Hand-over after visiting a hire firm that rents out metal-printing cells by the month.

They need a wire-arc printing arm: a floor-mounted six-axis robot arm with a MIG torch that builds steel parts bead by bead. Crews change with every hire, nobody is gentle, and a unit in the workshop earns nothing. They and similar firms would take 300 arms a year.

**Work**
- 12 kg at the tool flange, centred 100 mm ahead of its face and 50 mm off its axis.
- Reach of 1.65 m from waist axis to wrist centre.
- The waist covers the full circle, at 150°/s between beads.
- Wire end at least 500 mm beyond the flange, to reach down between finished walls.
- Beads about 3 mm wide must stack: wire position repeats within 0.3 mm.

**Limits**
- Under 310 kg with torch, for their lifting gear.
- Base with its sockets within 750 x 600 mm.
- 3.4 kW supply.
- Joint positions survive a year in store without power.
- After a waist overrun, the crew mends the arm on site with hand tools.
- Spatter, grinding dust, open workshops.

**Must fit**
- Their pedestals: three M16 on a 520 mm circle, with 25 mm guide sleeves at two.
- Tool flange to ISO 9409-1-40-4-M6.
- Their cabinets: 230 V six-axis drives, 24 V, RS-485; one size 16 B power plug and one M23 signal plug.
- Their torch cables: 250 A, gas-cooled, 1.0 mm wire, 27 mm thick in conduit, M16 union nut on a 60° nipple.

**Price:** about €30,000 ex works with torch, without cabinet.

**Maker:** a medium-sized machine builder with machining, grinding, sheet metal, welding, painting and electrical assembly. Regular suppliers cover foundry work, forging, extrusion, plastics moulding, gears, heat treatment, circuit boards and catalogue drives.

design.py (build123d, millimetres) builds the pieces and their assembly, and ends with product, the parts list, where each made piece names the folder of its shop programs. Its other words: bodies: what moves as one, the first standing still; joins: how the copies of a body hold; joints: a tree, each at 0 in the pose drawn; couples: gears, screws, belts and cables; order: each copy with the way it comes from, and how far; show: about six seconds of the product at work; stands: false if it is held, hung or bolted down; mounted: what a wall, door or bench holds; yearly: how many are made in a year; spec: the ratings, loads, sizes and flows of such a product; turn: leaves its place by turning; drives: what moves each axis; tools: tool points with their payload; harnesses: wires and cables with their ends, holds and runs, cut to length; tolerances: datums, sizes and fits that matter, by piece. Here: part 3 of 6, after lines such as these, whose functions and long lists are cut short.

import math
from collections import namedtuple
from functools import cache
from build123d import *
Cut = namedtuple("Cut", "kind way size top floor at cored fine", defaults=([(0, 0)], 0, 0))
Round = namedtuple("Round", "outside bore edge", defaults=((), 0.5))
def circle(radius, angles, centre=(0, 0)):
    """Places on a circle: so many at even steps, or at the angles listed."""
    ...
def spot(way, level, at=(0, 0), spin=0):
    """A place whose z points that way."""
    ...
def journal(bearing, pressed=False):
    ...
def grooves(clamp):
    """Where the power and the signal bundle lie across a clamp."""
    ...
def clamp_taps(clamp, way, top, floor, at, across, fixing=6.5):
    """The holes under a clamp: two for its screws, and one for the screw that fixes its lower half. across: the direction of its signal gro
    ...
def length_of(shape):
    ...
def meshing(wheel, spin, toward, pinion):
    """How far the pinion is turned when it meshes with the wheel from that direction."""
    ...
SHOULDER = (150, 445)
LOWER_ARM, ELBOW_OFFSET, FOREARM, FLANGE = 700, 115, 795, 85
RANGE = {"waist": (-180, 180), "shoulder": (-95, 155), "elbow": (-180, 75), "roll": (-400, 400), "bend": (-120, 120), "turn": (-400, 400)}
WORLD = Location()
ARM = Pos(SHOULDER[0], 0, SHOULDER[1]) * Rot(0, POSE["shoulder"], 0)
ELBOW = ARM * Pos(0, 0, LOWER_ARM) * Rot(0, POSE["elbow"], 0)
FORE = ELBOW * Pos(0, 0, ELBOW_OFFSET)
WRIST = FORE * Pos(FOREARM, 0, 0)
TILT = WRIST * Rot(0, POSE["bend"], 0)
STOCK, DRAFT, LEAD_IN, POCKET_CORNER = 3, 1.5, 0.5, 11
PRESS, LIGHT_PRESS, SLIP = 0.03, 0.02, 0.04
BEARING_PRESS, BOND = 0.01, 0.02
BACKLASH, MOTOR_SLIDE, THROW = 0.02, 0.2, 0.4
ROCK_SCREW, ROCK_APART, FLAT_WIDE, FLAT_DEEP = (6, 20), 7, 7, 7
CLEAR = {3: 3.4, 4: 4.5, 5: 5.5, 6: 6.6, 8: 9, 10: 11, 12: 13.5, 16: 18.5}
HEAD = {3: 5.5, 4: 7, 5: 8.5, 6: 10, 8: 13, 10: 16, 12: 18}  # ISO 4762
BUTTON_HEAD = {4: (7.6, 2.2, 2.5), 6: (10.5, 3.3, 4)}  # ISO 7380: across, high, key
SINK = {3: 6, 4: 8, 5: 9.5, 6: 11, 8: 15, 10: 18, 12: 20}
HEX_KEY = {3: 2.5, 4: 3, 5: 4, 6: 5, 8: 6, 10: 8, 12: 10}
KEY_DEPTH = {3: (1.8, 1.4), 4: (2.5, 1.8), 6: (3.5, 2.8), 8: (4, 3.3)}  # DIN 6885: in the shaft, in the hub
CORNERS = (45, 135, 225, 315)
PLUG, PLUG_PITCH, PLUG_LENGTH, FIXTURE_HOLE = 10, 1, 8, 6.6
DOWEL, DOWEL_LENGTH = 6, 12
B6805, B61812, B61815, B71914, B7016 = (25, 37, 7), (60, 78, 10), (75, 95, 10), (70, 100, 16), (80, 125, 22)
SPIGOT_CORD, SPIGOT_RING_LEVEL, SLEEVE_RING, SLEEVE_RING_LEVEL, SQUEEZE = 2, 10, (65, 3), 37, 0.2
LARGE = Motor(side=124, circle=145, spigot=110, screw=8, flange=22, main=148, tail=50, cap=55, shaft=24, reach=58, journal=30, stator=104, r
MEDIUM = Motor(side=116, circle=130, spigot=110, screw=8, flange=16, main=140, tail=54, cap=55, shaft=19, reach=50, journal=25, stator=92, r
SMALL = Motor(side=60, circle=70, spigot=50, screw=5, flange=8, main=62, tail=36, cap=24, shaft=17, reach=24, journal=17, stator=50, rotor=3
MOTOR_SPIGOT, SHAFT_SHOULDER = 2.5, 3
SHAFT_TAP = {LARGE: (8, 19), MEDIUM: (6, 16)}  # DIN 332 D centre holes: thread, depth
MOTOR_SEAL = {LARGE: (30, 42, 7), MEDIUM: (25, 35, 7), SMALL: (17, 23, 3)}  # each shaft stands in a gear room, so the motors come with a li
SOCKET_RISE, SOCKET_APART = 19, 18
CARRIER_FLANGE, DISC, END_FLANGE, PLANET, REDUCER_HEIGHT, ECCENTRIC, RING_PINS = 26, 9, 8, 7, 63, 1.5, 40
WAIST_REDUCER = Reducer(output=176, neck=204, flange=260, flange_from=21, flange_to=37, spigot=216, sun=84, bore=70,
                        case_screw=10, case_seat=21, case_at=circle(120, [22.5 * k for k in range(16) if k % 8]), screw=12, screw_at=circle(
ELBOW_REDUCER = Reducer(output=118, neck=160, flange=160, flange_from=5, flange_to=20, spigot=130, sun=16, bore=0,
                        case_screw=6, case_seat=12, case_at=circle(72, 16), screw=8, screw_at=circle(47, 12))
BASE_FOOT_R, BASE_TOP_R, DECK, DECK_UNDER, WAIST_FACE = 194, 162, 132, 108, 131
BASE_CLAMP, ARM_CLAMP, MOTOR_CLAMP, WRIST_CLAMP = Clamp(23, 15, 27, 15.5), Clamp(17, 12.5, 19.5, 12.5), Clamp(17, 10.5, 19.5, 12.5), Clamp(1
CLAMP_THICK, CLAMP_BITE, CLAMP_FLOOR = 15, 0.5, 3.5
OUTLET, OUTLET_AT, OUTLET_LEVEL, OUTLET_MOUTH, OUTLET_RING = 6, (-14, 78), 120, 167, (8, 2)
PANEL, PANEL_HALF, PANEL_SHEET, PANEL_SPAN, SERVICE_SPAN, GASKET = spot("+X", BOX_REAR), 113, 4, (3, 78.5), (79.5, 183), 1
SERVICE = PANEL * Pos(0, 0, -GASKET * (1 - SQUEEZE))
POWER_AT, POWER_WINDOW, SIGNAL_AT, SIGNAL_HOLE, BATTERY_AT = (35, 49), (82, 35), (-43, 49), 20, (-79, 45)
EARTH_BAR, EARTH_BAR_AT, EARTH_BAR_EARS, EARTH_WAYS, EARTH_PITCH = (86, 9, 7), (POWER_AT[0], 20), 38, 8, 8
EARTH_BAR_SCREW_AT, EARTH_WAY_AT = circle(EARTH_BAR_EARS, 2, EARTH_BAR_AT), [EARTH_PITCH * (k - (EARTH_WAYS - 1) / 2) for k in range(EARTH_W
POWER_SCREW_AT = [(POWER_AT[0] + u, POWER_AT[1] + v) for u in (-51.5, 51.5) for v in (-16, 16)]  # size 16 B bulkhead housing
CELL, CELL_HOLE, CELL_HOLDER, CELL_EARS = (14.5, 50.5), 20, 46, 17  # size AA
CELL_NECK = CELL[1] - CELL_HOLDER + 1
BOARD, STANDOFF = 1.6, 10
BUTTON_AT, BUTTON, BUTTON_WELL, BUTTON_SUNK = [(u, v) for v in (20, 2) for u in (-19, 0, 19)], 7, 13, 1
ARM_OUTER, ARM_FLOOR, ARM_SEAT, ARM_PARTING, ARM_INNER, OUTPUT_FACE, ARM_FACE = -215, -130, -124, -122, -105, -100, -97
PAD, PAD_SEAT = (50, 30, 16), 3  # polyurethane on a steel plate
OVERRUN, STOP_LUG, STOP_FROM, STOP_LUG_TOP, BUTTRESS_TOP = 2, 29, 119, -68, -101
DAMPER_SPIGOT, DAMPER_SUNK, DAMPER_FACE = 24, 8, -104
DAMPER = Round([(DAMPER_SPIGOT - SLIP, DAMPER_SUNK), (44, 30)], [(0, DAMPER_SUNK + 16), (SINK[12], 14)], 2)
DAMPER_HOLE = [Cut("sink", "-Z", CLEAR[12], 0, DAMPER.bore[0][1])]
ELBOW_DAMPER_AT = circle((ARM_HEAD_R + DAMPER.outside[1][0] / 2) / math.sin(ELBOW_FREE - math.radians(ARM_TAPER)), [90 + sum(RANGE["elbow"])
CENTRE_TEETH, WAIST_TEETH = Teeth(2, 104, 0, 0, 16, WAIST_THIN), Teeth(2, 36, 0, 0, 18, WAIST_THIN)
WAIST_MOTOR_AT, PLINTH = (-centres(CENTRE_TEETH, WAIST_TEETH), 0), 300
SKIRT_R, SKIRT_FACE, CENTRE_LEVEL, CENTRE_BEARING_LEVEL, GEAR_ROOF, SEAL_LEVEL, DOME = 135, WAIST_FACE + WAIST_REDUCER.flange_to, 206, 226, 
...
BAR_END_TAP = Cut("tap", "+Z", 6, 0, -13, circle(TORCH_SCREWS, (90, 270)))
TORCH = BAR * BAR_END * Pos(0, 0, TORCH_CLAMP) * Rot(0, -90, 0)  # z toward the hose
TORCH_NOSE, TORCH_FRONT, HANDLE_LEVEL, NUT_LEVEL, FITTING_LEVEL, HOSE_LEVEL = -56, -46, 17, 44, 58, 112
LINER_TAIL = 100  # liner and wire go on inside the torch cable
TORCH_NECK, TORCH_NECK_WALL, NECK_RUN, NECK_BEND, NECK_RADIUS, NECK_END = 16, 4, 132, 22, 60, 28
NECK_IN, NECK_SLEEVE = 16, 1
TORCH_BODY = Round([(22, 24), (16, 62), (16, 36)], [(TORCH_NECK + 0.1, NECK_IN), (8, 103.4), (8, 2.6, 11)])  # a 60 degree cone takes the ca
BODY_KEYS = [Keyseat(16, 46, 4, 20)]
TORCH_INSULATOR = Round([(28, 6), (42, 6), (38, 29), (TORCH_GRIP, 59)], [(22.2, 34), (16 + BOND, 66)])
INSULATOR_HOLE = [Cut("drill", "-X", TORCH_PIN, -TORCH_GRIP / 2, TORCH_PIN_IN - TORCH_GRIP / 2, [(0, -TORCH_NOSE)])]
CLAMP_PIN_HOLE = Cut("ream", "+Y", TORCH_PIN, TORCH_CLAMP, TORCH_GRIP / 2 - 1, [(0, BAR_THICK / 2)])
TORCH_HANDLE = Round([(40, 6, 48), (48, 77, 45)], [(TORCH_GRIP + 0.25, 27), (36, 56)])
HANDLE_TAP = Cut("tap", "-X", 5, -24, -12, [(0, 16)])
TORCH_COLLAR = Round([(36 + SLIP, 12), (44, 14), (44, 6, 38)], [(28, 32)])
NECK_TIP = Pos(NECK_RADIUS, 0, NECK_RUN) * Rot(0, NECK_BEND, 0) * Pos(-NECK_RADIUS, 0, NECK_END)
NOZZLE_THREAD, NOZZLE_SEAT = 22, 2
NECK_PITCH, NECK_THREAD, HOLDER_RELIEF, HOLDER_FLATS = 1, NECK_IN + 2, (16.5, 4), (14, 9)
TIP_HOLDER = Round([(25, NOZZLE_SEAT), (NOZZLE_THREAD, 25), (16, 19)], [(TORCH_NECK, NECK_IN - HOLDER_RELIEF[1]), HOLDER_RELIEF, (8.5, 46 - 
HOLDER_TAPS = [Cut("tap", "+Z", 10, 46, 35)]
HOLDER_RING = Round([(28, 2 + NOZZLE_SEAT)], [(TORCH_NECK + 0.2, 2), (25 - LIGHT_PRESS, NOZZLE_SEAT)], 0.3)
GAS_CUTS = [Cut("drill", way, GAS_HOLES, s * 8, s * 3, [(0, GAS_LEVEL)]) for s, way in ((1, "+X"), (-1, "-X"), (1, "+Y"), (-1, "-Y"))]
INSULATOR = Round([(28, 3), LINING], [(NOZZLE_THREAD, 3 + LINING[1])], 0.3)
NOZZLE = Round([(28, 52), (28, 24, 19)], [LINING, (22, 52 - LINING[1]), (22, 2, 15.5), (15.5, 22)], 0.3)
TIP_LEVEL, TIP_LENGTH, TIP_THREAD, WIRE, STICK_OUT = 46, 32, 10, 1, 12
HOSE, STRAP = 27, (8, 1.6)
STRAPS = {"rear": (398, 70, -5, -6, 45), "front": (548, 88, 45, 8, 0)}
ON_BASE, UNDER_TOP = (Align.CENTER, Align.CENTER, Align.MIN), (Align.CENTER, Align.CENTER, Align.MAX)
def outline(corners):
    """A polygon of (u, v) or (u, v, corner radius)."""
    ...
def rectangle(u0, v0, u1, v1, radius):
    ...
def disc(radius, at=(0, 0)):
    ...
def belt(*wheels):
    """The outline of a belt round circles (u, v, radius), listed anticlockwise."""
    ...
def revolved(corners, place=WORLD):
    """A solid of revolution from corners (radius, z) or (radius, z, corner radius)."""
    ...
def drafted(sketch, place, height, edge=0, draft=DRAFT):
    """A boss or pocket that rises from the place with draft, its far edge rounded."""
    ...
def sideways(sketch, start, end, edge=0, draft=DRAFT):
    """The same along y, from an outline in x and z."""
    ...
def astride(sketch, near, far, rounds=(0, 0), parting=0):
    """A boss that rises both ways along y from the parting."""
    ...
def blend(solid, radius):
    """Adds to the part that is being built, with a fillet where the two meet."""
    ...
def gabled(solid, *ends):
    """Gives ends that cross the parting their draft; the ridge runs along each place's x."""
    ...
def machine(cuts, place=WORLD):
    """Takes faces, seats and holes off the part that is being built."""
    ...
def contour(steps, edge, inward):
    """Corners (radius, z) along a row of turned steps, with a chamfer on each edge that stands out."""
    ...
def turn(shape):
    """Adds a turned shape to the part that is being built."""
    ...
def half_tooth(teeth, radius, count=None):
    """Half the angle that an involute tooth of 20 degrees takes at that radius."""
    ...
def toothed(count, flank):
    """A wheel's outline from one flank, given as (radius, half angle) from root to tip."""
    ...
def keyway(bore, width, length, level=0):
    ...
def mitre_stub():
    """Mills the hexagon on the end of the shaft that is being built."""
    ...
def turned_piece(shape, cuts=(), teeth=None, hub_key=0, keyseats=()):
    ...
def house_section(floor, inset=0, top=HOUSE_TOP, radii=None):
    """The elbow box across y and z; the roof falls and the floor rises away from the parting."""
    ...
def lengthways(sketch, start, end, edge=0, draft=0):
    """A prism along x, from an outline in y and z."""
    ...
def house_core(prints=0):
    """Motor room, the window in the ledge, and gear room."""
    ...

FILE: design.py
def cast_elbow_housing():
    heel = outline([(HOUSE_REAR - 4.5, 90, 6), (HOUSE_REAR - 4.5, HEEL_AT[1] - HEEL_R - 2, 6), (-70, 4, 6), (-50, 90, 6)])
    with BuildPart() as house:
        add(lengthways(house_section(HOUSE_FLOOR), HOUSE_REAR - 5, HOUSE_FRONT + 5))
        add(gabled(lengthways(house_section(CASE_FLOOR), CASE_REAR - 1, HOUSE_FRONT + 5), spot("-X", CASE_REAR, (HOUSE_PARTING, 0), 90)))
        add(astride(disc(ELBOW_HUB_R), ELBOW_NEAR - STOCK, ELBOW_FAR + STOCK, (5, 12), HOUSE_PARTING))
        add(astride(outline(JAW_SIDE), HOUSE_NEAR + 0.5, HOUSE_PARTING + 12, (5, 5), HOUSE_PARTING))
        add(astride(heel, HOUSE_NEAR + 2, HOUSE_PARTING + 12, (3, 3), HOUSE_PARTING))
        add(sideways(outline(JAW_POCKET), HOUSE_NEAR - 1, -4, 5, 2), mode=Mode.SUBTRACT)
        add([sideways(disc(ELBOW_REDUCER.spigot / 2 - 3.5), ELBOW_NEAR - STOCK, HUB_WEB[0]), sideways(disc(MEDIUM.spigot / 2 - 3), ELBOW_FAR + STOCK, HUB_WEB[1])], mode=Mode.SUBTRACT)
        add([sideways(disc(HUB_WEB_HOLE / 2), side, HOUSE_PARTING) for side in HUB_WEB], mode=Mode.SUBTRACT)
        add(sideways(disc(22, ELBOW_DAMPER_AT[0]), HOUSE_NEAR + 8, DAMPER_FACE - STOCK))
        add(sideways(rectangle(FAR_CLAMP_AT[0] - 32, FAR_CLAMP_AT[1] - 10, FAR_CLAMP_AT[0] + 32, FAR_CLAMP_AT[1] + 10, 6), HOUSE_FAR - 2, HOUSE_FAR + 4))
    return house.part


def make_elbow_housing():
    with BuildPart() as house:
        add(cast_elbow_housing())
        add(house_core(), mode=Mode.SUBTRACT)
        machine([*HOUSE_CUTS, *HOUSE_TAPS, *HOUSE_FIXTURE])
    return house.part


def cover_dome(wall=0):
    """The outside of the cover, or with a wall the room inside it."""
    sections = [Plane.YZ.offset(COVER_RIM) * house_section(HOUSE_FLOOR, wall)]
    for depth, flank, roof, floor, radius in COVER_ROWS:
        turned = depth / COVER_ROWS[-1][0]
        inset = wall * math.sqrt(1 - turned ** 2)
        sections.append(Plane.YZ.offset(HOUSE_REAR - depth + wall * turned) * house_section(HOUSE_FLOOR + floor - flank, flank + inset, HOUSE_TOP - roof + flank, (radius - inset,) * 2))
    with BuildPart() as dome:
        loft(sections)
    return dome.part


def cover_core():
    with BuildPart() as core:
        add(cover_dome(COVER_WALL))
        add([lengthways(disc(16, at), COVER_HEEL, COVER_RIM, draft=2) for at in COVER_SCREW_AT], mode=Mode.SUBTRACT)
    return core.part


def cast_rear_cover():
    y, z = HEEL_AT
    slope = Plane((COVER_RIM - 13, y, z - HEEL_R), z_dir=(1, 0, 1))
    with BuildPart() as heel:
        add(lengthways(belt((y, z, HEEL_R), (y, COVER_SCREW_AT[0][1] - 3, HEEL_R + 2)), COVER_RIM, COVER_HEEL, 7, 3))
        split(bisect_by=slope)
        fillet(heel.faces().filter_by(slope)[0].edges(), 4)
    with BuildPart() as cover:
        add([cover_dome(), heel.part])
    return cover.part


def make_rear_cover():
    with BuildPart() as cover:
        add(cast_rear_cover())
        add(cover_core(), mode=Mode.SUBTRACT)
        machine(COVER_CUTS)
    return cover.part


def make_cover_gasket():
    with BuildPart() as gasket:
        with BuildSketch():
            add(house_section(HOUSE_FLOOR, 0.5))
            add(house_section(HOUSE_FLOOR, 8), mode=Mode.SUBTRACT)
            with Locations(*COVER_SCREW_AT):
                Circle(8)
                Circle(3, mode=Mode.SUBTRACT)
        extrude(amount=1)
    return gasket.part


def cast_neck():
    rear, front, r, boss_end = HOUSE_FRONT - STOCK, NECK_FRONT + STOCK, NECK_D / 2, HOUSE_FRONT + CUP_LENGTH + 8
    with BuildPart() as neck:
        add(lengthways(house_section(CASE_FLOOR), rear, NECK_PLATE, 3, DRAFT))
        blend(revolved([(0, rear), (r + 3, rear), (r, front), (0, front)], spot("+X", 0, ROLL_AT)), 2.5)
        blend(lengthways(disc(CUP_BOSS_R, LAY_AT), NECK_PLATE - 2, boss_end, 5, 3), 2.5)
        add(lengthways(rectangle(*HUMP), NECK_PLATE - 2, HUMP_FRONT, 13, 3))
        add(revolved([(0, rear), (44, rear), (45, 172), (55, 186), (58, front), (0, front)], spot("+X", 0, ROLL_AT)), mode=Mode.SUBTRACT)
        add(lengthways(disc(CUP_SEAT / 2 + 8, LAY_AT), NECK_PLATE, boss_end, 4, 3))
    return neck.part


def make_neck():
    with BuildPart() as neck:
        add(cast_neck())
        machine(NECK_CUTS + NECK_HOLES)
    return neck.part


def plate_outline():
    (w, h), (y, z) = PLATE_SIZE, PLATE_AT
    return rectangle(y - w / 2, z - h / 2, y + w / 2, z + h / 2, 12)


def make_motor_plate():
    with BuildPart() as plate:
        extrude(Plane.YZ.offset(PLATE_REAR) * plate_outline(), PLATE_FRONT - PLATE_REAR)
        machine(PLATE_CUTS)
    return plate.part

def forearm_core(prints=0):
    """The tube's wall is thinnest half way along, and thickens toward the risers at its ends"""
    end = FOREARM_LENGTH + 6 + prints
    return revolved([(0, -7 - prints), (19, -6 - prints), (19, 24, 10), (27, 44, 10), (27, 160, 20), (38, 200, 20), (40, 310, 200), (33, 410, 20), (30, 440, 20), (30, end), (0, end + 1)])


def cast_forearm():
    (x0, r0), *middle, (x1, r1) = [(x - FOREARM_REAR, r) for x, r in FOREARM_SKIN]
    with BuildPart() as forearm:
        body = revolved([(0, -4), (41, -4), (43, 126), (48, 135), (48, x0 - 9, 3), (r0, x0 - 2), *[(r, x, 14) for x, r in middle], (r1, x1), (0, x1)])
        add(gabled(body, spot("-Z", -4, spin=90), spot("+Z", x1, spin=90)))
    return forearm.part


def make_forearm():
    steps = contour(FOREARM_JOURNAL, LEAD_IN, False)[:-2]
    shoulder, pilot = FOREARM_SKIN[0][0] - FOREARM_REAR, FOREARM_PILOT / 2
    with BuildPart() as forearm:
        add(cast_forearm())
        add(forearm_core(), mode=Mode.SUBTRACT)
        add(revolved([(0, -6), (0, FOREARM_THROAT), (pilot, FOREARM_THROAT), (pilot, LEAD_IN), (pilot + LEAD_IN, 0), *steps, (steps[-1][0], shoulder), (90, shoulder), (90, -6)]), mode=Mode.SUBTRACT)
        machine(FOREARM_CUTS + FOREARM_MARK)
    return forearm.part


def make_seal_ring():
    return turned_piece(SEAL_RING)


def rocking_flat(kind):
    size = kind.shape.outside[0][0] + BOND
    top = size / 2 + THROW * (kind.way == "+Y")
    return Cut("slot", kind.way, (size + 10, FLAT_WIDE), top, top - FLAT_DEEP, [(0, kind.level)])


def eccentric(kind):
    with BuildPart() as sleeve:
        add(Pos(0, THROW) * turned_piece(kind.shape._replace(bore=())))
        add(revolved([(0, 0), *contour(kind.shape.bore, kind.shape.edge, True), (0, length_of(kind.shape))]), mode=Mode.SUBTRACT)
        machine([rocking_flat(kind)])
    return sleeve.part


def make_eccentric_cup():
    return eccentric(CUP)


@cache
def make_pinion_cartridge():
    return eccentric(CARTRIDGE)


def pinion_teeth(axis):
    return MOTOR_TEETH._replace(start=PINIONS[axis].outside[0][1])


def make_roll_pinion():
    return turned_piece(PINIONS["roll"], teeth=pinion_teeth("roll"), keyseats=PINION_KEYS)


def make_bend_pinion():
    return turned_piece(PINIONS["bend"], teeth=pinion_teeth("bend"), keyseats=PINION_KEYS)


def make_turn_pinion():
    return turned_piece(PINIONS["turn"], teeth=pinion_teeth("turn"), keyseats=PINION_KEYS)


def make_roll_wheel():
    return turned_piece(ROLL_WHEEL, teeth=ROLL_TEETH, hub_key=4)


def make_bend_wheel():
    return turned_piece(BEND_WHEEL, teeth=BEND_TEETH, hub_key=4)


def make_turn_wheel():
    return turned_piece(TURN_WHEEL, teeth=TURN_TEETH, hub_key=4)


def make_intermediate_shaft():
    return turned_piece(LAY_SHAFT, teeth=LAY_TEETH, keyseats=LAY_KEYS)


def make_final_gear():
    return turned_piece(FINAL_GEAR, FINAL_GEAR_CUTS, FINAL_TEETH)


def make_drive_tube():
    return turned_piece(DRIVE_TUBE, keyseats=TUBE_KEYS)


def make_drive_rod():
    return turned_piece(DRIVE_ROD, keyseats=ROD_KEYS)


def make_bearing_disc():
    return turned_piece(BEARING_DISC, DISC_TAPS)


# ---------------------------------------------------------------- wrist


def wrist_section(x, half, high, low, radius):
    """A rounded box across x whose flanks lean in from the parting at z = 0."""
    top, belly = (half - rise * math.tan(math.radians(DRAFT)) for rise in (high, low))
    return Plane.YZ.offset(x) * outline([(half, 0), (top, high, radius), (-top, high, radius), (-half, 0), (-belly, -low, radius), (belly, -low, radius)])


def cast_barrel(radius, half):
    return gabled(sideways(disc(radius), half + 1, -half - 1, draft=0), spot("-Y", -half), spot("+Y", half))


def wrist_core(prints=0):
    with BuildPart() as core:
        add(lengthways(disc(21), WRIST_REAR - 6 - prints, -52, 12))
    return core.part


def cast_wrist_fork():
    sweep_back, (x, y, z) = 80 * math.tan(math.radians(RANGE["bend"][1] + OVERRUN - 90)), KEEL_AT
    with BuildPart() as fork:
        loft([wrist_section(*row) for row in WRIST_ROWS])
        revolve(wrist_section(*WRIST_ROWS[-1]).faces()[0].split(Plane.XY), Axis.Y, 180)
        for side in (-1, 1):
            keel = belt(*[(u, side * v, r) for u, v, r in KEEL])
            blend(drafted(keel, Pos(x, -side * y, z) * Rot(0, KEEL_SLOPE, 0) * Rot(180, 0, 0), KEEL_HIGH, 5, KEEL_SLOPE + 2), 5)
        add([cast_barrel(WHEEL_ROOM / 2, CHEEK_OUT + 4), drafted(disc(WRIST_LUG_R), Pos(*WRIST_LUG_AT), WRIST_LUG_HIGH, 2, 3)])
        for side in (-1, 1):
            throat = rectangle(THROAT, -CHEEK_IN, 90, CHEEK_IN, THROAT_CORNER)
            mouth = Pos(0, 0, 80 * side) * rectangle(THROAT - sweep_back, -CHEEK_IN - 1.6, 90, CHEEK_IN + 1.6, 12)
            loft([throat, mouth], ruled=True, mode=Mode.SUBTRACT)
    return gabled(fork.part, spot("-X", WRIST_REAR - 5))


def make_wrist_fork():
    with BuildPart() as fork:
        add(cast_wrist_fork())
        add(wrist_core(), mode=Mode.SUBTRACT)
        machine(WRIST_CUTS + WRIST_MARK)
    return fork.part


@cache
def make_wrist_cover():
    return turned_piece(WRIST_COVER)


@cache
def make_wrist_gear():
    return turned_piece(WRIST_GEAR, teeth=WRIST_TEETH, hub_key=4)


def make_tube_gear():
    return turned_piece(TUBE_GEAR, teeth=WRIST_TEETH, hub_key=4)


@cache
def make_pinion_shaft():
    return turned_piece(SIDE_SHAFT, teeth=SIDE_TEETH, keyseats=SIDE_KEYS)


@cache
def make_long_spacer():
    return turned_piece(SPACERS["long"])


def make_bend_spacer():
    return turned_piece(SPACERS["bend"])


def make_turn_spacer():
    return turned_piece(SPACERS["turn"])


def face_flanks():
    """A face wheel's gap at nine radii, each the rack that the pinion rolls on there: radius, half width at the top, depth at which the flank turns upright."""
    base, flanks = SIDE_TEETH.module * SIDE_TEETH.count / 2 * math.cos(math.radians(20)), []
    for radius in (FACE_IN - 0.5 + (FACE_OUT - FACE_IN + 1) * k / 8 for k in range(9)):
        rolling = radius * SIDE_TEETH.count / FACE_TEETH
        slope = math.tan(math.acos(base / rolling))
        top = rolling * half_tooth(SIDE_TEETH, rolling) + (SIDE_OFFSET + rolling - FACE_TOP) * slope + BACKLASH
        flanks.append((radius, top, min((top - FACE_GAP / 2) / slope, FACE_ROOT - FACE_TOP - FACE_GAP / 2), slope))
    return flanks


def face_teeth(level, phase):
    """Cuts a face wheel's gaps upward from that level."""
    depth, sections = FACE_ROOT - FACE_TOP, []
    for radius, top, knee, slope in face_flanks():
        half = [(top + 0.1 * slope, -0.1), (top - knee * slope, knee), (top - knee * slope, depth)]
        sections.append(Wire.make_polygon([(radius, s * w, level + z) for s in (1, -1) for w, z in half[::s]]))
    gap = Solid.make_loft(sections)
    add([Rot(0, 0, phase + 360 * k / FACE_TEETH) * gap for k in range(FACE_TEETH)], mode=Mode.SUBTRACT)


def make_bend_face_wheel():
    with BuildPart() as wheel:
        turn(BEND_FACE_WHEEL)
        add(Pos(0, 0, FACE_TOP - TRUNNION_LEVEL) * make_ring(2 * FACE_HUB, 2 * FACE_IN, FACE_ROOT - FACE_TOP), mode=Mode.SUBTRACT)
        machine(BEND_FACE_CUTS)
        face_teeth(FACE_TOP - TRUNNION_LEVEL, FACE_PHASE["bend"])
    return wheel.part


def make_turn_face_wheel():
    with BuildPart() as wheel:
        turn(TURN_FACE_WHEEL)
        add(Pos(0, 0, FACE_TOP - SPINDLE_END) * make_ring(SPINDLE_SHOULDER, 2 * FACE_IN, FACE_ROOT - FACE_TOP), mode=Mode.SUBTRACT)
        mitre_stub()
        machine(KEY_HOLES + MITRE_TAP)
        face_teeth(FACE_TOP - SPINDLE_END, FACE_PHASE["turn"])
    return wheel.part


def make_trunnion():
    return turned_piece(TRUNNION, TRUNNION_CUTS)


def cast_tilt_housing():
    with BuildPart() as tilt:
        add(Rot(0, 180, 0) * cast_barrel(BARREL_R, TILT_HALF + 4))
        add(gabled(lengthways(disc(NOSE_D / 2), 0, NOSE_FACE + 5), spot("+X", NOSE_FACE + 4)))
    return tilt.part


def make_tilt_housing():
    with BuildPart() as tilt:
        add(cast_tilt_housing())
        machine(TILT_CUTS + TILT_MARK)
    return tilt.part


def make_nose_spacer():
    return turned_piece(NOSE_SPACER)


def make_flange_spacer():
    return turned_piece(FLANGE_SPACER)


def make_spindle_spacer():
    return turned_piece(SPINDLE_SPACER)


def make_nose_cap():
    return turned_piece(NOSE_CAP, NOSE_CAP_CUTS + CAP_MARK)


def make_tool_flange():
    with BuildPart() as flange:
        turn(FLANGE_SHAFT)
        mitre_stub()
        machine(FLANGE_CUTS + MITRE_TAP + FLANGE_MARK)
    return flange.part


# ---------------------------------------------------------------- cable clamps and brackets


def clamp_blank(clamp):
    half = clamp.screws + 7
    with BuildSketch() as blank:
        add(outline([(-half, 0), (-half, -clamp.height, 2), (half, -clamp.height, 2), (half, 0)]))
        for bundle, across in grooves(clamp).items():
            add(disc(getattr(clamp, bundle) / 2, (across, CLAMP_BITE)), mode=Mode.SUBTRACT)
    return blank.sketch


def clamp_holes(clamp):
    """Both halves are alike. The lower one is fixed by a small screw that lies sunk under the signal bundle."""
    fixing = [(grooves(clamp)["signal"], CLAMP_THICK / 2)]
    return [Cut("drill", "+Y", CLEAR[5], 0, -clamp.height - 0.5, circle(clamp.screws, 2, (0, CLAMP_THICK / 2))),
            Cut("sink", "+Y", SINK[3], 0, CLAMP_FLOOR - clamp.height, fixing), Cut("drill", "+Y", CLEAR[3], CLAMP_FLOOR - clamp.height, -clamp.height - 0.5, fixing)]


@cache
def clamp_half(clamp):
    with BuildPart() as half:
        extrude(clamp_blank(clamp), CLAMP_THICK)
        machine(clamp_holes(clamp))
    return half.part


def make_base_clamp_half():
    return clamp_half(BASE_CLAMP)


def make_arm_clamp_half():
    return clamp_half(ARM_CLAMP)


def make_motor_clamp_half():
    return clamp_half(MOTOR_CLAMP)


def make_elbow_clamp_half():
    return clamp_half(WRIST_CLAMP)


def on_leg(bracket, along=0, across=0):
    """A place on the inner face of a bracket's bent leg."""
    return Pos(0, 0, bracket.sheet + bracket.radius) * Rot(0, -bracket.angle, 0) * Pos(along, across, -bracket.radius)


def leg_outline(bracket):
    (f0, f1), (l0, l1) = bracket.foot_span, bracket.leg_span
    wing = [(12, f0), (12, l0, 4)] if l0 < f0 else []
    return [(0, f0), *wing, (bracket.leg, l0, 4), (bracket.leg, l1, 4), (0, f1)]


def leg_seat(bracket):
    return on_leg(bracket, *bracket.clamp_at) * Rot(0, 0, bracket.clamp_spin)


def leg_taps(bracket):
    return clamp_taps(ARM_CLAMP, "+Z", 0, -bracket.sheet - 2, (0, 0), 90)


def bent_bracket(bracket, foot_cuts=()):
    (f0, f1), t = bracket.foot_span, bracket.sheet
    with BuildPart() as sheet:
        extrude(outline([(0, f0), (0, f1), (-bracket.foot, f1, 4), (-bracket.foot, f0, 4)]), t)
        revolve(Plane.YZ * outline([(f0, 0), (f1, 0), (f1, t), (f0, t)]), Axis((0, 0, t + bracket.radius), (0, -1, 0)), bracket.angle)
        extrude(on_leg(bracket) * outline(leg_outline(bracket)), -t)
        with Locations(*bracket.foot_at):
            Cylinder(CLEAR[5] / 2, t, align=ON_BASE, mode=Mode.SUBTRACT)
        machine(leg_taps(bracket), leg_seat(bracket))
        machine(foot_cuts)
    return sheet.part


@cache
def make_frame_bracket():
    return bent_bracket(FRAME_BRACKET)


def make_elbow_bracket():
    return bent_bracket(ELBOW_BRACKET, BRACKET_FOOT_CUTS)


# ---------------------------------------------------------------- tool


def forearm_radius(x):
    (x0, r0), (x1, r1) = FOREARM_SKIN[2:4]
    return r0 + (r1 - r0) * (x - x0) / (x1 - x0)


def make_adapter_disc():
    return turned_piece(ADAPTER, ADAPTER_CUTS)


def make_mount_disc():
    return turned_piece(MOUNT_DISC, MOUNT_CUTS)


@cache
def make_extension_end():
    return turned_piece(EXTENSION_FLANGE, EXTENSION_CUTS)


def make_extension_tube():
    return make_ring(EXTENSION_D - 2 * EXTENSION_WALL, EXTENSION_D, EXTENSION_TO - EXTENSION_FROM - 4)


def make_torch_bracket():
    with BuildPart() as bar:
        with Locations((0, 0, -BAR_BACK)):
            Box(BAR_THICK, BAR_WIDE, 2 * BAR_REACH, align=ON_BASE)
        split(bisect_by=Plane(BAR_END), keep=Keep.BOTTOM)
        machine(BAR_CUTS)
        machine([BAR_END_TAP], BAR_END)
    return bar.part


def make_torch_clamp():
    """A slit block: the screw across the slit squeezes the insulator."""
    with BuildPart() as clamp:
        Box(BAR_WIDE, 2 * TORCH_CLAMP, BAR_THICK, align=ON_BASE)
        machine([TORCH_BORE, *TORCH_CLAMP_HOLES, CLAMP_PIN_HOLE])
        Box(BAR_WIDE, TORCH_SLIT, BAR_THICK, align=(Align.MIN, Align.CENTER, Align.MIN), mode=Mode.SUBTRACT)
    return clamp.part


def make_torch_body():
    return turned_piece(TORCH_BODY, keyseats=BODY_KEYS)


def make_torch_insulator():
    return turned_piece(TORCH_INSULATOR, INSULATOR_HOLE, hub_key=BODY_KEYS[0].width)


def make_torch_handle():
    return turned_piece(TORCH_HANDLE, [HANDLE_TAP])


def make_torch_collar():
    return turned_piece(TORCH_COLLAR)


def swan_neck(outside, bore, before=0, after=0):
    """A tube along the bent line of the torch neck, run on at either end."""
    with BuildSketch() as section:
        Circle(outside / 2)
        if bore:
            Circle(bore / 2, mode=Mode.SUBTRACT)
    with BuildPart() as tube:
        extrude(Pos(0, 0, -before) * section.sketch, before + NECK_RUN)
        revolve(Pos(0, 0, NECK_RUN) * section.sketch, Axis((NECK_RADIUS, 0, NECK_RUN), (0, 1, 0)), NECK_BEND)
        extrude(NECK_TIP * Pos(0, 0, -NECK_END) * section.sketch, NECK_END + after)
    return tube.part


def make_insulating_ring():
    return turned_piece(HOLDER_RING)


def make_torch_neck():
    return swan_neck(TORCH_NECK, TORCH_NECK - 2 * TORCH_NECK_WALL)


def holder_flats():
    half = HOLDER_FLATS[0] / 2
    return rectangle(-half, -half - 3, half, half + 3, 1)


def make_tip_holder():
    with BuildPart() as holder:
        turn(TIP_HOLDER)
        machine(HOLDER_TAPS + GAS_CUTS)
        extrude(Pos(0, 0, TIP_LEVEL) * (disc(NOZZLE_THREAD) - holder_flats()), HOLDER_FLATS[1], dir=(0, 0, -1), mode=Mode.SUBTRACT)
    return holder.part


def make_nozzle_insulator():
    return turned_piece(INSULATOR)


def make_gas_nozzle():
    return turned_piece(NOZZLE)


# ---------------------------------------------------------------- bought motors


def motor_section(motor):
    """The square body, with its corners fluted for the mounting screws."""
    flute = motor.circle / 2 / math.sqrt(2) - HEAD[motor.screw] / 2 - 1
    with BuildSketch() as section:
        Rectangle(motor.side, motor.side)
        with PolarLocations(0, 4):
            add(rectangle(flute, flute, motor.side, motor.side, HEAD[motor.screw] / 2 + 1), mode=Mode.SUBTRACT)
        fillet([v for v in section.vertices() if max(abs(v.X), abs(v.Y)) > motor.side / 2 - 0.1], motor.side / 25)
    return section.sketch


def motor_bearing(motor):
    return motor.journal, round(1.8 * motor.journal), round(0.4 * motor.journal)


def motor_bearing_levels(motor):
    return -motor.flange, -motor.flange - motor.main


@cache
def make_motor_case(motor):
    _, seat, wide = motor_bearing(motor)
    rear = -motor.flange - motor.main
    with BuildPart() as case:
        with BuildSketch():
            RectangleRounded(motor.side, motor.side, motor.side / 12)
            with Locations(*circle(motor.circle / 2, CORNERS)):
                Circle(CLEAR[motor.screw] / 2, mode=Mode.SUBTRACT)
        extrude(amount=-motor.flange)
        Cylinder((motor.spigot - SLIP) / 2, MOTOR_SPIGOT, align=ON_BASE)
        extrude(Pos(0, 0, -motor.flange) * motor_section(motor), -motor.main - motor.tail)
        panel = drafted(rectangle(-0.26 * motor.side, motor.flange + 2, 0.26 * motor.side, -rear, 4), spot("-X", motor.side / 2), motor.side / 40, draft=30)
        add([Rot(0, 0, angle) * panel for angle in range(0, 360, 90)], mode=Mode.SUBTRACT)
        bore, hole = motor.stator / 2, motor.journal / 2 + 0.5
        add(revolved([(0, MOTOR_SPIGOT), (hole, MOTOR_SPIGOT), (hole, wide - motor.flange), (seat / 2, wide - motor.flange), (seat / 2, -motor.flange), (bore, -motor.flange),
                      (bore, rear + wide), (seat / 2, rear + wide), (seat / 2, rear), (bore, rear), (bore, rear - motor.tail), (0, rear - motor.tail)]), mode=Mode.SUBTRACT)
        _, across, deep = MOTOR_SEAL[motor]
        machine([Cut("sink", "+Z", across, MOTOR_SPIGOT, MOTOR_SPIGOT - deep)])
    return case.part


def motor_socket(motor, bundle):
    """The mouth of a motor's power or signal socket; z is the way the plug comes out."""
    end, side = -motor.flange - motor.main - motor.tail - motor.cap, 1 if bundle == "power" else -1
    if motor is SMALL:
        return Pos(side * 9, 8, end - 7) * Rot(90, 0, 0)
    return Pos(motor.side / 2 + SOCKET_RISE, side * SOCKET_APART, end + 48)


@cache
def make_motor_cap(motor):
    start = -motor.flange - motor.main - motor.tail
    with BuildPart() as cap:
        extrude(Pos(0, 0, start) * motor_section(motor), -motor.cap)
        chamfer(cap.faces().sort_by(Axis.Z)[-1].edges(), 1)
        fillet(cap.faces().sort_by(Axis.Z)[0].edges(), motor.side / 30)
        with Locations((0, 0, start)):
            Cylinder(motor.stator / 2, motor.cap - 4, align=UNDER_TOP, mode=Mode.SUBTRACT)
        if motor is not SMALL:
            add([spot("-Z", start - motor.cap + 1, at) * make_screw(4, 2) for at in circle(0.48 * motor.side, range(25, 360, 90))])
        for bundle in ("power", "signal"):
            with Locations(motor_socket(motor, bundle)):
                if motor is SMALL:
                    Box(16, 14, 12, align=UNDER_TOP)
                else:
                    Cylinder(13, 40, align=UNDER_TOP)
                    with Locations((-SOCKET_RISE / 2, 0, -26)):
                        Box(SOCKET_RISE, 24, 24)
    return cap.part


def stack_middle(motor):
    return -motor.flange - (motor.main - motor_bearing(motor)[2]) / 2


@cache
def make_motor_stator(motor):
    with BuildPart() as stator:
        with Locations((0, 0, stack_middle(motor))):
            Cylinder(motor.stator / 2, motor.stack)
            Cylinder(motor.stator / 2 - 3, 1.25 * motor.stack)
            Cylinder(motor.rotor / 2 + 0.5, 2 * motor.stack, mode=Mode.SUBTRACT)
    return stator.part


def shaft_key(motor):
    return 8 if motor is LARGE else 6


@cache
def make_motor_rotor(motor):
    with BuildPart() as rotor:
        Cylinder((motor.shaft - BOND * (motor is not SMALL)) / 2, motor.reach, align=ON_BASE)
        chamfer(rotor.edges().sort_by(Axis.Z)[-1], LEAD_IN)
        Cylinder(motor.journal / 2, motor.flange + motor.main + motor.tail + motor.cap / 2, align=UNDER_TOP)
        with Locations((0, 0, stack_middle(motor))):
            Cylinder(motor.rotor / 2, motor.stack)
        if motor is SMALL:
            with Locations((0, 0, SHANK_LEVEL - PLATE_REAR)):
                Cylinder(SHANK / 2, motor.reach, align=ON_BASE, mode=Mode.SUBTRACT)
            keyway(SHANK, 3, motor.reach, SHANK_LEVEL - PLATE_REAR)
        else:
            size, depth = SHAFT_TAP[motor]
            Cylinder(motor.journal / 2, SHAFT_SHOULDER, align=ON_BASE)
            with Locations((motor.shaft / 2, 0, motor.reach - 18)):
                Box(2 * KEY_DEPTH[shaft_key(motor)][1] - 0.6, shaft_key(motor), 28)
            machine([Cut("sink", "+Z", size, motor.reach, motor.reach - depth)])
    return rotor.part

@cache
def make_motor_brake(motor):
    """Magnet body, armature, lining and end plate."""
    top, r, hole = -motor.flange - motor.main, motor.stator / 2, motor.journal / 2 + 0.5
    with BuildPart() as brake:
        add(revolved([(hole, -1), (r - 6, -1), (r - 6, 0), (r, 0), (r, -5), (r - 6, -5), (r - 6, -10), (r, -10), (r, -motor.tail), (hole, -motor.tail)], Pos(0, 0, top)))
    return brake.part


@cache
def make_motor_resolver(motor):
    with BuildPart() as resolver:
        with Locations((0, 0, -motor.flange - motor.main - motor.tail)):
            Cylinder(motor.journal / 2 + 11, motor.cap / 2, align=UNDER_TOP)
            Cylinder(motor.journal / 2 + 0.3, motor.cap / 2, align=UNDER_TOP, mode=Mode.SUBTRACT)
    return resolver.part


# ---------------------------------------------------------------- bought reducers, from the output face; lobes and teeth are left plain

DISCS_TO = CARRIER_FLANGE + 2 * DISC + 2


def crank_circle(reducer):
    return (reducer.output + reducer.sun) / 4 - 1


def crank_radius(reducer):
    return round((reducer.output - reducer.sun) / 12)


def make_reducer_case(reducer):
    bore, start = reducer.output / 2 + 0.5, min(7, reducer.flange_from)
    with BuildPart() as case:
        for d, low, high in ((reducer.neck, start, reducer.flange_to), (reducer.flange, reducer.flange_from, reducer.flange_to), (reducer.spigot - SLIP, reducer.flange_to, REDUCER_HEIGHT)):
            add(Pos(0, 0, low) * make_ring(2 * bore, d, high - low))
        add(Pos(0, 0, 8) * make_reducer_bearing(reducer), mode=Mode.SUBTRACT)
        groove = make_ring(reducer.spigot - 2 * (1 - SQUEEZE) * SPIGOT_CORD, reducer.spigot, 1.4 * SPIGOT_CORD)
        add(Pos(0, 0, reducer.flange_to + SPIGOT_RING_LEVEL - 0.7 * SPIGOT_CORD) * groove, mode=Mode.SUBTRACT)
        with Locations((0, 0, CARRIER_FLANGE + 1)), PolarLocations(bore, RING_PINS, 180 / RING_PINS):
            Cylinder(2.5, 2 * DISC, align=ON_BASE)
        machine([Cut("sink", "-Z", CLEAR[reducer.case_screw], reducer.flange_from, reducer.flange_to, reducer.case_at)])
        if reducer.case_seat > reducer.flange_from:
            machine([Cut("sink", "-Z", SINK[reducer.case_screw], reducer.flange_from, reducer.case_seat, reducer.case_at)])
    return case.part


def make_reducer_bearing(reducer):
    """The angular-contact pair with its lip seal."""
    return make_ring(reducer.output + 0.1, reducer.output + 9, 16)


def make_reducer_carrier(reducer):
    r = (reducer.output - SLIP) / 2
    with BuildPart() as carrier:
        Cylinder(r, CARRIER_FLANGE, align=ON_BASE)
        with Locations((0, 0, DISCS_TO)):
            Cylinder(r, END_FLANGE, align=ON_BASE)
            Cylinder(reducer.sun / 2 + 0.05, END_FLANGE, align=ON_BASE, mode=Mode.SUBTRACT)
            with PolarLocations(crank_circle(reducer), 3):
                Cylinder(crank_radius(reducer), END_FLANGE, align=ON_BASE, mode=Mode.SUBTRACT)
        with PolarLocations(crank_circle(reducer), 3, 60):
            Cylinder(crank_radius(reducer) + 2, DISCS_TO, align=ON_BASE)
        if reducer.bore:
            machine([Cut("seat", "-Z", reducer.bore, 0, CARRIER_FLANGE), Cut("sink", "-Z", OUTLET, 0, CARRIER_FLANGE, [OUTLET_AT])])
        machine([Cut("sink", "-Z", reducer.screw, 0, CARRIER_FLANGE - 3, reducer.screw_at)])
    return carrier.part


def make_reducer_discs(reducer):
    """Two discs in opposition."""
    with BuildPart() as discs:
        with Locations((ECCENTRIC, 0, CARRIER_FLANGE + 1), (-ECCENTRIC, 0, CARRIER_FLANGE + 1 + DISC)):
            Cylinder(reducer.output / 2 - ECCENTRIC - 2.5, DISC, align=ON_BASE)
        Cylinder(reducer.sun / 2 + 3, DISCS_TO, align=ON_BASE, mode=Mode.SUBTRACT)
        for start, radius in ((0, crank_radius(reducer)), (60, crank_radius(reducer) + 2 + 2 * ECCENTRIC)):
            with PolarLocations(crank_circle(reducer), 3, start):
                Cylinder(radius, DISCS_TO, align=ON_BASE, mode=Mode.SUBTRACT)
    return discs.part


def make_reducer_crank(reducer):
    planet = 2 * crank_circle(reducer) - reducer.sun - 1
    return turned_piece(Round([(2 * crank_radius(reducer), DISCS_TO + END_FLANGE + 1 - CARRIER_FLANGE), (planet, PLANET)]))


def make_waist_reducer_input():
    top, level = CENTRE_LEVEL - WAIST_FACE, CENTRE_BEARING_LEVEL - WAIST_FACE
    with BuildPart() as sun:
        for size, low, high in ((WAIST_REDUCER.sun - SLIP, CARRIER_FLANGE + 0.1, top + 6), (114, top - 11, top), (80, top, level), (journal(B61815), level, level + B61815[2])):
            add(Pos(0, 0, low) * make_ring(WAIST_REDUCER.bore, size, high - low))
        machine([Cut("sink", "+Z", 6, top, top - 11, CENTRE_SCREW_AT)])
    return sun.part


def make_reducer_input(reducer, motor, motor_face):
    top = motor_face - OUTPUT_FACE
    with BuildPart() as sun:
        with Locations((0, 0, DISCS_TO)):
            Cylinder(reducer.sun / 2, 30, align=ON_BASE)
        chamfer(sun.edges().sort_by(Axis.Z)[0], 1)
        with Locations((0, 0, REDUCER_HEIGHT + 3)):
            Cylinder(motor.shaft / 2 + 8, top - REDUCER_HEIGHT - 11, align=ON_BASE)
        with Locations((0, 0, top)):
            Cylinder(motor.shaft / 2, motor.reach, align=UNDER_TOP, mode=Mode.SUBTRACT)
            Cylinder(CLEAR[SHAFT_TAP[motor][0]] / 2, top, align=UNDER_TOP, mode=Mode.SUBTRACT)
        keyway(motor.shaft, shaft_key(motor), motor.reach, top - motor.reach)
    return sun.part


# ---------------------------------------------------------------- other bought parts


@cache
def make_ring(bore, outside, width):
    with BuildPart() as ring:
        with BuildSketch():
            Circle(outside / 2)
            Circle(bore / 2, mode=Mode.SUBTRACT)
        extrude(amount=width)
    return ring.part


def make_o_ring(bore, cord):
    with BuildPart() as ring:
        Torus((bore + cord) / 2, cord / 2)
    return ring.part


def make_inner_ring(bearing):
    bore, outside, width = bearing
    return make_ring(bore, bore + 0.32 * (outside - bore), width)


def make_outer_ring(bearing):
    bore, outside, width = bearing
    return make_ring(bore + 0.32 * (outside - bore) + 0.1, outside, width)


@cache
def make_lip_seal(bore, outside, width):
    """Its open side, which faces the grease, is at z = 0."""
    r, big, k = bore / 2, outside / 2, min(1, (outside - bore) / 10, width / 7)
    with BuildPart() as seal:
        add(revolved([(big, 0), (big, width), (r + k, width), (r, 2 * k), (r + 1.5 * k, k), (r + 2.5 * k, width - 2 * k), (big - 1.5 * k, width - 2 * k), (big - 1.5 * k, 0)]))
    return seal.part


def make_rod_clip():
    groove, outside, thick = ROD_CLIP
    with BuildPart() as clip:
        add(make_ring(*ROD_CLIP))
        Box(outside, 0.85 * groove, thick, align=(Align.MIN, Align.CENTER, Align.MIN), mode=Mode.SUBTRACT)
    return clip.part


@cache
def make_key(width, length):
    with BuildPart() as key:
        with BuildSketch():
            SlotOverall(length, width)
        extrude(amount=width)
    return key.part


@cache
def make_dowel(length):
    return turned_piece(Round([(DOWEL, length)], edge=0.6))


def make_stop_pivot():
    """A flat along it lets the air out of the blind hole."""
    with BuildPart() as pivot:
        turn(STOP_PIVOT)
        with Locations((STOP_PIVOT_HOLE.size / 2 - 0.2, 0)):
            Box(1, 6, length_of(STOP_PIVOT), align=(Align.MIN, Align.CENTER, Align.MIN), mode=Mode.SUBTRACT)
    return pivot.part


def make_diamond_pin():
    """Its head is relieved along x, toward the round dowel of the pair."""
    with BuildPart() as pin:
        turn(Round([(DOWEL + LIGHT_PRESS, DOWEL_LENGTH)], edge=0.6))
        with BuildSketch(Plane.XY.offset(DOWEL_LENGTH / 2)):
            Circle(DOWEL)
            add(outline([(0.4 * DOWEL, 0), (0, 0.7 * DOWEL), (-0.4 * DOWEL, 0), (0, -0.7 * DOWEL)]) & disc((DOWEL - SLIP) / 2), mode=Mode.SUBTRACT)
        extrude(amount=DOWEL_LENGTH / 2, mode=Mode.SUBTRACT)
    return pin.part


def hexagon(across):
    with BuildSketch() as sketch:
        RegularPolygon(across / 2, 6, major_radius=False)
    return sketch.sketch


@cache
def make_screw(d, length):
    point, r = min(0.12 * d, 0.6), HEAD[d] / 2
    with BuildPart() as screw:
        add(revolved([(0, -length), (d / 2 - point, -length), (d / 2, point - length), (d / 2, 0), (r, 0), (r, 0.9 * d), (r - 0.09 * d, d), (0, d)]))
        extrude(Pos(0, 0, d) * hexagon(HEX_KEY[d]), -0.55 * d, mode=Mode.SUBTRACT)
    return screw.part


@cache
def make_button_screw(d, length, collar=0):
    (across, high, key), point = BUTTON_HEAD[d], 0.1 * d
    rim = [(collar / 2, 0), (collar / 2, 0.2 * d), (across / 2, 0.2 * d)] if collar else [(across / 2, 0), (across / 2, 0.15 * high)]
    with BuildPart() as screw:
        add(revolved([(0, -length), (d / 2 - point, -length), (d / 2, point - length), (d / 2, 0), *rim, (0.38 * across, 0.7 * high, d), (0.7 * key, high), (0, high)]))
        extrude(Pos(0, 0, high) * hexagon(key), -0.35 * d, mode=Mode.SUBTRACT)
    return screw.part


@cache
def make_shoulder_screw(shoulder, length, d, thread_length, head, key):
    (across, high), point, end = head, 0.1 * d, -length - thread_length
    with BuildPart() as screw:
        add(revolved([(0, end), (d / 2 - point, end), (d / 2, end + point), (d / 2, -length), (shoulder / 2, -length), (shoulder / 2, 0),
                      (across / 2, 0), (across / 2, high - point), (across / 2 - point, high), (0, high)]))
        extrude(Pos(0, 0, high) * hexagon(key), -0.5 * d, mode=Mode.SUBTRACT)
    return screw.part


def make_countersunk_screw(d, length):
    with BuildPart() as screw:
        add(revolved([(0, -length), (0.4 * d, -length), (d / 2, 0.1 * d - length), (d / 2, -0.62 * d), (1.12 * d, 0), (0, 0)]))
        extrude(hexagon(0.6 * d), -0.4 * d, mode=Mode.SUBTRACT)
    return screw.part


@cache
def make_set_screw(d, length):
    with BuildPart() as screw:
        Cylinder(d / 2, length, align=UNDER_TOP)
        chamfer(screw.edges().sort_by(Axis.Z)[0], 0.12 * d)
        extrude(hexagon(d / 2), -0.6 * d, mode=Mode.SUBTRACT)
    return screw.part


@cache
def make_thumb_screw():
    with BuildPart() as screw:
        Cylinder(2, 6, align=UNDER_TOP)
        add(turned_piece(Round([(8, 6), (16, 3.5)])))
    return screw.part


def make_body_nut():
    with BuildPart() as nut:
        extrude(hexagon(24), 8)
        add(revolved([(8, 0), (12, 0), (14, 1.5), (14, 6.5), (12, 8), (8, 8)]), mode=Mode.INTERSECT)
    return nut.part


def make_cable_fitting():
    """The end of the torch cable: its union nut draws a coned nipple into the body, which passes the current and seals the gas."""
    end, length = TORCH_FRONT + length_of(TORCH_BODY) - FITTING_LEVEL, HOSE_LEVEL - FITTING_LEVEL
    small, deep, large = TORCH_BODY.bore[-1]
    with BuildPart() as fitting:
        extrude(hexagon(22), end + 8)
        Cylinder(10, length, align=ON_BASE)
        add(revolved([(0, 0), (8, 0), (8, end + 2), (large / 2, end + 2), (large / 2, end), (small / 2, end - deep), (3.4, end - deep), (3.4, length), (0, length)]), mode=Mode.SUBTRACT)
    return fitting.part


@cache
def make_oil_plug():
    with BuildPart() as plug:
        Cylinder(PLUG / 2, PLUG_LENGTH, align=UNDER_TOP)
        extrude(hexagon(5), -4, mode=Mode.SUBTRACT)
    return plug.part


@cache
def make_mitre_gear():
    teeth, root2 = MITRE_TEETH, math.sqrt(2)
    pitch = teeth.module * teeth.count / 2
    cone = pitch * root2
    flank = [(pitch * math.tan(math.pi / 4 + math.atan(h / cone)), root2 * half_tooth(teeth, cone + h, teeth.count * root2)) for h in (teeth.module * k for k in (-1.25, -1, 0, 1))]
    section = toothed(teeth.count, flank).outer_wire()
    inner = 2 * pitch - teeth.width * root2
    with BuildPart() as gear:
        add(Solid.make_loft([Pos(0, 0, z) * section.transform_geometry(Matrix([[z / pitch, 0, 0, 0], [0, z / pitch, 0, 0], [0, 0, 1, 0]])) for z in (10, 22)], ruled=True))
        add(revolved([(0, MITRE_FRONT), (inner - MITRE_FRONT, MITRE_FRONT), (inner - 10.5, 10.5), (2 * pitch - 15, 15), (2 * pitch - 20, 20), (0, 20)]), mode=Mode.INTERSECT)
        with Locations((0, 0, MITRE_BACK)):
            Cylinder(MITRE_HUB / 2, 7, align=UNDER_TOP)
        extrude(hexagon(MITRE_HEX), MITRE_BACK, mode=Mode.SUBTRACT)
    return gear.part


def make_damper():
    return turned_piece(DAMPER, DAMPER_HOLE)


@cache
def make_pad():
    with BuildPart() as pad:
        add(drafted(rectangle(-PAD[0] / 2, -PAD[1] / 2, PAD[0] / 2, PAD[1] / 2, 3), WORLD, PAD[2], 1.5, 0))
        machine([Cut("sink", "+Z", SINK[6], PAD[2], PAD_SEAT), Cut("sink", "+Z", CLEAR[6], PAD_SEAT, 0)])
    return pad.part


def make_grommet():
    r = GROMMET_HOLE / 2
    with BuildPart() as grommet:
        add(revolved([(0, -10), (r + 1, -10), (r + 1, -8), (r, -8), (r, 0), (r + 4, 0), (r + 3, 4), (0, 4)]))
        for bundle, across in grooves(WRIST_CLAMP).items():
            with Locations((across, 0)):
                Cylinder(getattr(WRIST_CLAMP, bundle) / 2, 30, mode=Mode.SUBTRACT)
    return grommet.part


def make_power_socket():
    w, h = POWER_WINDOW
    with BuildPart() as socket:
        with BuildSketch():
            RectangleRounded(113, 43, 4)
            with Locations(*[(u - POWER_AT[0], v - POWER_AT[1]) for u, v in POWER_SCREW_AT]):
                Circle(CLEAR[4] / 2, mode=Mode.SUBTRACT)
        extrude(amount=-5)
        extrude(rectangle(-46, -21, 46, 21, 5), -29)
        extrude(Pos(0, 0, -29) * rectangle(-w / 2, -h / 2, w / 2, h / 2, 3), 14, mode=Mode.SUBTRACT)
        Box(w - 4, h - 2, 12, align=ON_BASE)
    return socket.part


def make_earth_bar():
    """Each wire goes in from the front, and is clamped by a screw from below."""
    with BuildPart() as bar:
        Box(*EARTH_BAR, align=ON_BASE)
        machine([Cut("sink", "+Z", CLEAR[4], EARTH_BAR[2], 0, [*circle(EARTH_BAR_EARS, 2), *[(u, 0) for u in EARTH_WAY_AT]])])
        add([spot("-Y", -EARTH_BAR[1] / 2 - 1, (u, EARTH_BAR[2] / 2)) * make_screw(3, 2) for u in EARTH_WAY_AT])
    return bar.part


def make_signal_socket():
    with BuildPart() as socket:
        with BuildSketch():
            RectangleRounded(31, 31, 3)
            with Locations(*circle(16, CORNERS)):
                Circle(CLEAR[3] / 2, mode=Mode.SUBTRACT)
        extrude(amount=-3)
        add(revolved([(0, 8), (SIGNAL_HOLE / 2 - 0.3, 8), (SIGNAL_HOLE / 2 - 0.3, -1), (11.5, -1), (11.5, -22), (9.5, -22), (9.5, -8), (0, -8)]))
    return socket.part


def make_cell_holder():
    with BuildPart() as holder:
        with BuildSketch():
            add(belt((0, -CELL_EARS, 4.5), (0, 0, 13), (0, CELL_EARS, 4.5), (0, 0, 13)))
            with Locations(*circle(CELL_EARS, (90, 270))):
                Circle(CLEAR[3] / 2, mode=Mode.SUBTRACT)
        extrude(amount=-3)
        Cylinder(CELL_HOLE / 2 - 0.3, CELL_HOLDER, align=ON_BASE)
        Cylinder(CELL_HOLE / 2, 3 + CELL_NECK - 0.5, align=UNDER_TOP)
        with Locations((0, 0, CELL_HOLDER - 4)):
            Cylinder(CELL[0] / 2 + 0.1, CELL[1], align=UNDER_TOP, mode=Mode.SUBTRACT)
    return holder.part


def make_cell_cap():
    return turned_piece(Round([(24, CELL_NECK + 3)], [(CELL_HOLE, CELL_NECK), (0, 3)], 0.3))


@cache
def make_standoff():
    with BuildPart() as post:
        extrude(hexagon(5.5), STANDOFF)
        Cylinder(1.5, PANEL_SHEET, align=UNDER_TOP)
        with Locations((0, 0, STANDOFF)):
            Cylinder(1.5, 8, align=UNDER_TOP, mode=Mode.SUBTRACT)
    return post.part


@cache
def make_brake_button():
    with BuildPart() as button:
        Box(12, 12, 7, align=ON_BASE)
        Cylinder(BUTTON / 2, STANDOFF + PANEL_SHEET - BUTTON_SUNK, align=ON_BASE)
    return button.part


def make_contact_tip():
    with BuildPart() as contact:
        add(revolved([(0.6, -TIP_THREAD), (5, -TIP_THREAD), (5, 0), (6, 0), (6, TIP_LENGTH - 14), (3, TIP_LENGTH), (0.6, TIP_LENGTH)]))
    return contact.part


def make_neck_sleeve():
    return swan_neck(TORCH_NECK + 2 * NECK_SLEEVE, TORCH_NECK, -NECK_IN, -NECK_IN - HOLDER_RING.bore[0][1])


def make_wire_liner():
    return swan_neck(4.5, 1.5, LINER_TAIL - TORCH_FRONT - NECK_IN, TIP_LEVEL - NECK_IN - TIP_THREAD)


def make_welding_wire():
    return swan_neck(WIRE, 0, LINER_TAIL - TORCH_FRONT - NECK_IN, TIP_LEVEL - NECK_IN + TIP_LENGTH + STICK_OUT)


def make_hose_strap(end):
    (x, offset, _, _, skew), (width, thick) = STRAPS[end], STRAP
    span = HOSE / 2 / math.cos(math.radians(skew)) - HOSE / 2 + width / 2 * math.tan(math.radians(skew))
    with BuildPart() as strap:
        for grow, mode in ((thick, Mode.ADD), (0, Mode.SUBTRACT)):
            extrude(belt((0, 0, forearm_radius(x) + grow), *[(offset, side, HOSE / 2 + grow) for side in sorted({-span, span})]), width, mode=mode)
    return strap.part


# ---------------------------------------------------------------- where things sit

FLIP = Rot(180, 0, 0)
WRIST_AXES, SIDES = ("roll", "bend", "turn"), ((-1, "-Y"), (1, "+Y"))
WAIST_SPIN = meshing(CENTRE_TEETH, 0, 180, WAIST_TEETH)
MOTORS = {  # size, place, spin of the rotor in it
    "waist": (LARGE, spot("-Z", PLINTH, WAIST_MOTOR_AT, -90), 90 - WAIST_SPIN),
    "shoulder": (LARGE, spot("-Y", HUB_FAR, SHOULDER, 180), 180),
    "elbow": (MEDIUM, ELBOW * spot("-Y", ELBOW_FAR), 0),
    **{axis: (SMALL, ELBOW * spot("+X", PLATE_REAR, MOTOR_AT[axis]), MOTOR_SPIN[axis]) for axis in WRIST_AXES},
}
WAIST_GEAR = Pos(0, 0, WAIST_FACE)
SHOULDER_CASE, SHOULDER_CARRIER = spot("+Y", OUTPUT_FACE, SHOULDER), ARM * spot("+Y", OUTPUT_FACE)
ELBOW_CASE, ELBOW_CARRIER = ELBOW * spot("+Y", OUTPUT_FACE), ARM * spot("+Y", OUTPUT_FACE, (0, LOWER_ARM))
PINION = {axis: ELBOW * spot("+X", SHANK_LEVEL, MOTOR_AT[axis], MOTOR_SPIN[axis]) for axis in WRIST_AXES}
PANEL_OUT, SERVICE_OUT, GROMMET = PANEL * Pos(0, 0, -PANEL_SHEET), SERVICE * Pos(0, 0, -PANEL_SHEET), ELBOW * spot("+Y", HOUSE_FAR, GROMMET_AT, 180)
BODY_PLACE = TORCH * spot("+Z", TORCH_FRONT, spin=180)


def on_lay(x):
    return ELBOW * spot("+X", x, LAY_AT, LAY_SPIN)


def on_roll(x, spin=0):
    return FORE * spot("+X", x, spin=spin)


def on_strap(end):
    x, _, spin, _, _ = STRAPS[end]
    return on_roll(x, spin)


def in_strap(end):
    """Where the hose passes a strap; z runs along it, toward the torch."""
    _, offset, _, slope, skew = STRAPS[end]
    return on_strap(end) * Pos(offset, 0, STRAP[0] / 2) * Rot(-skew, slope, 0)


def on_side(axis, x):
    return WRIST * spot("+X", x, SIDE_AT[axis == "turn"], 180 * (axis == "bend"))


def on_spindle(y):
    return TILT * spot("+Y", y, spin=MITRE_SPIN)


def on_nose(x):
    return TILT * spot("+X", x)


def spots(frame, way, level, places):
    return [frame * spot(way, level, at) for at in places]


def dowel_pair(frame, face, places):
    (y0, z0), (y1, z1) = places
    return [frame * spot("+X", face - DOWEL_LENGTH / 2, at, math.degrees(math.atan2(z1 - z0, y1 - y0))) for at in places]


def motors(size, rotor=False):
    return [place * Rot(0, 0, spin * rotor) for motor, place, spin in MOTORS.values() if motor is size]


def motor_bearings(size):
    return [place * Pos(0, 0, z) * make_ring(*motor_bearing(size)) for place in motors(size) for z in motor_bearing_levels(size)]


def motor_seals(size):
    return [place * spot("-Z", MOTOR_SPIGOT) * make_lip_seal(*MOTOR_SEAL[size]) for place in motors(size)]


def spigot_ring(place, reducer):
    return place * Pos(0, 0, reducer.flange_to + SPIGOT_RING_LEVEL) * make_o_ring(reducer.spigot - 2 * SPIGOT_CORD, SPIGOT_CORD)
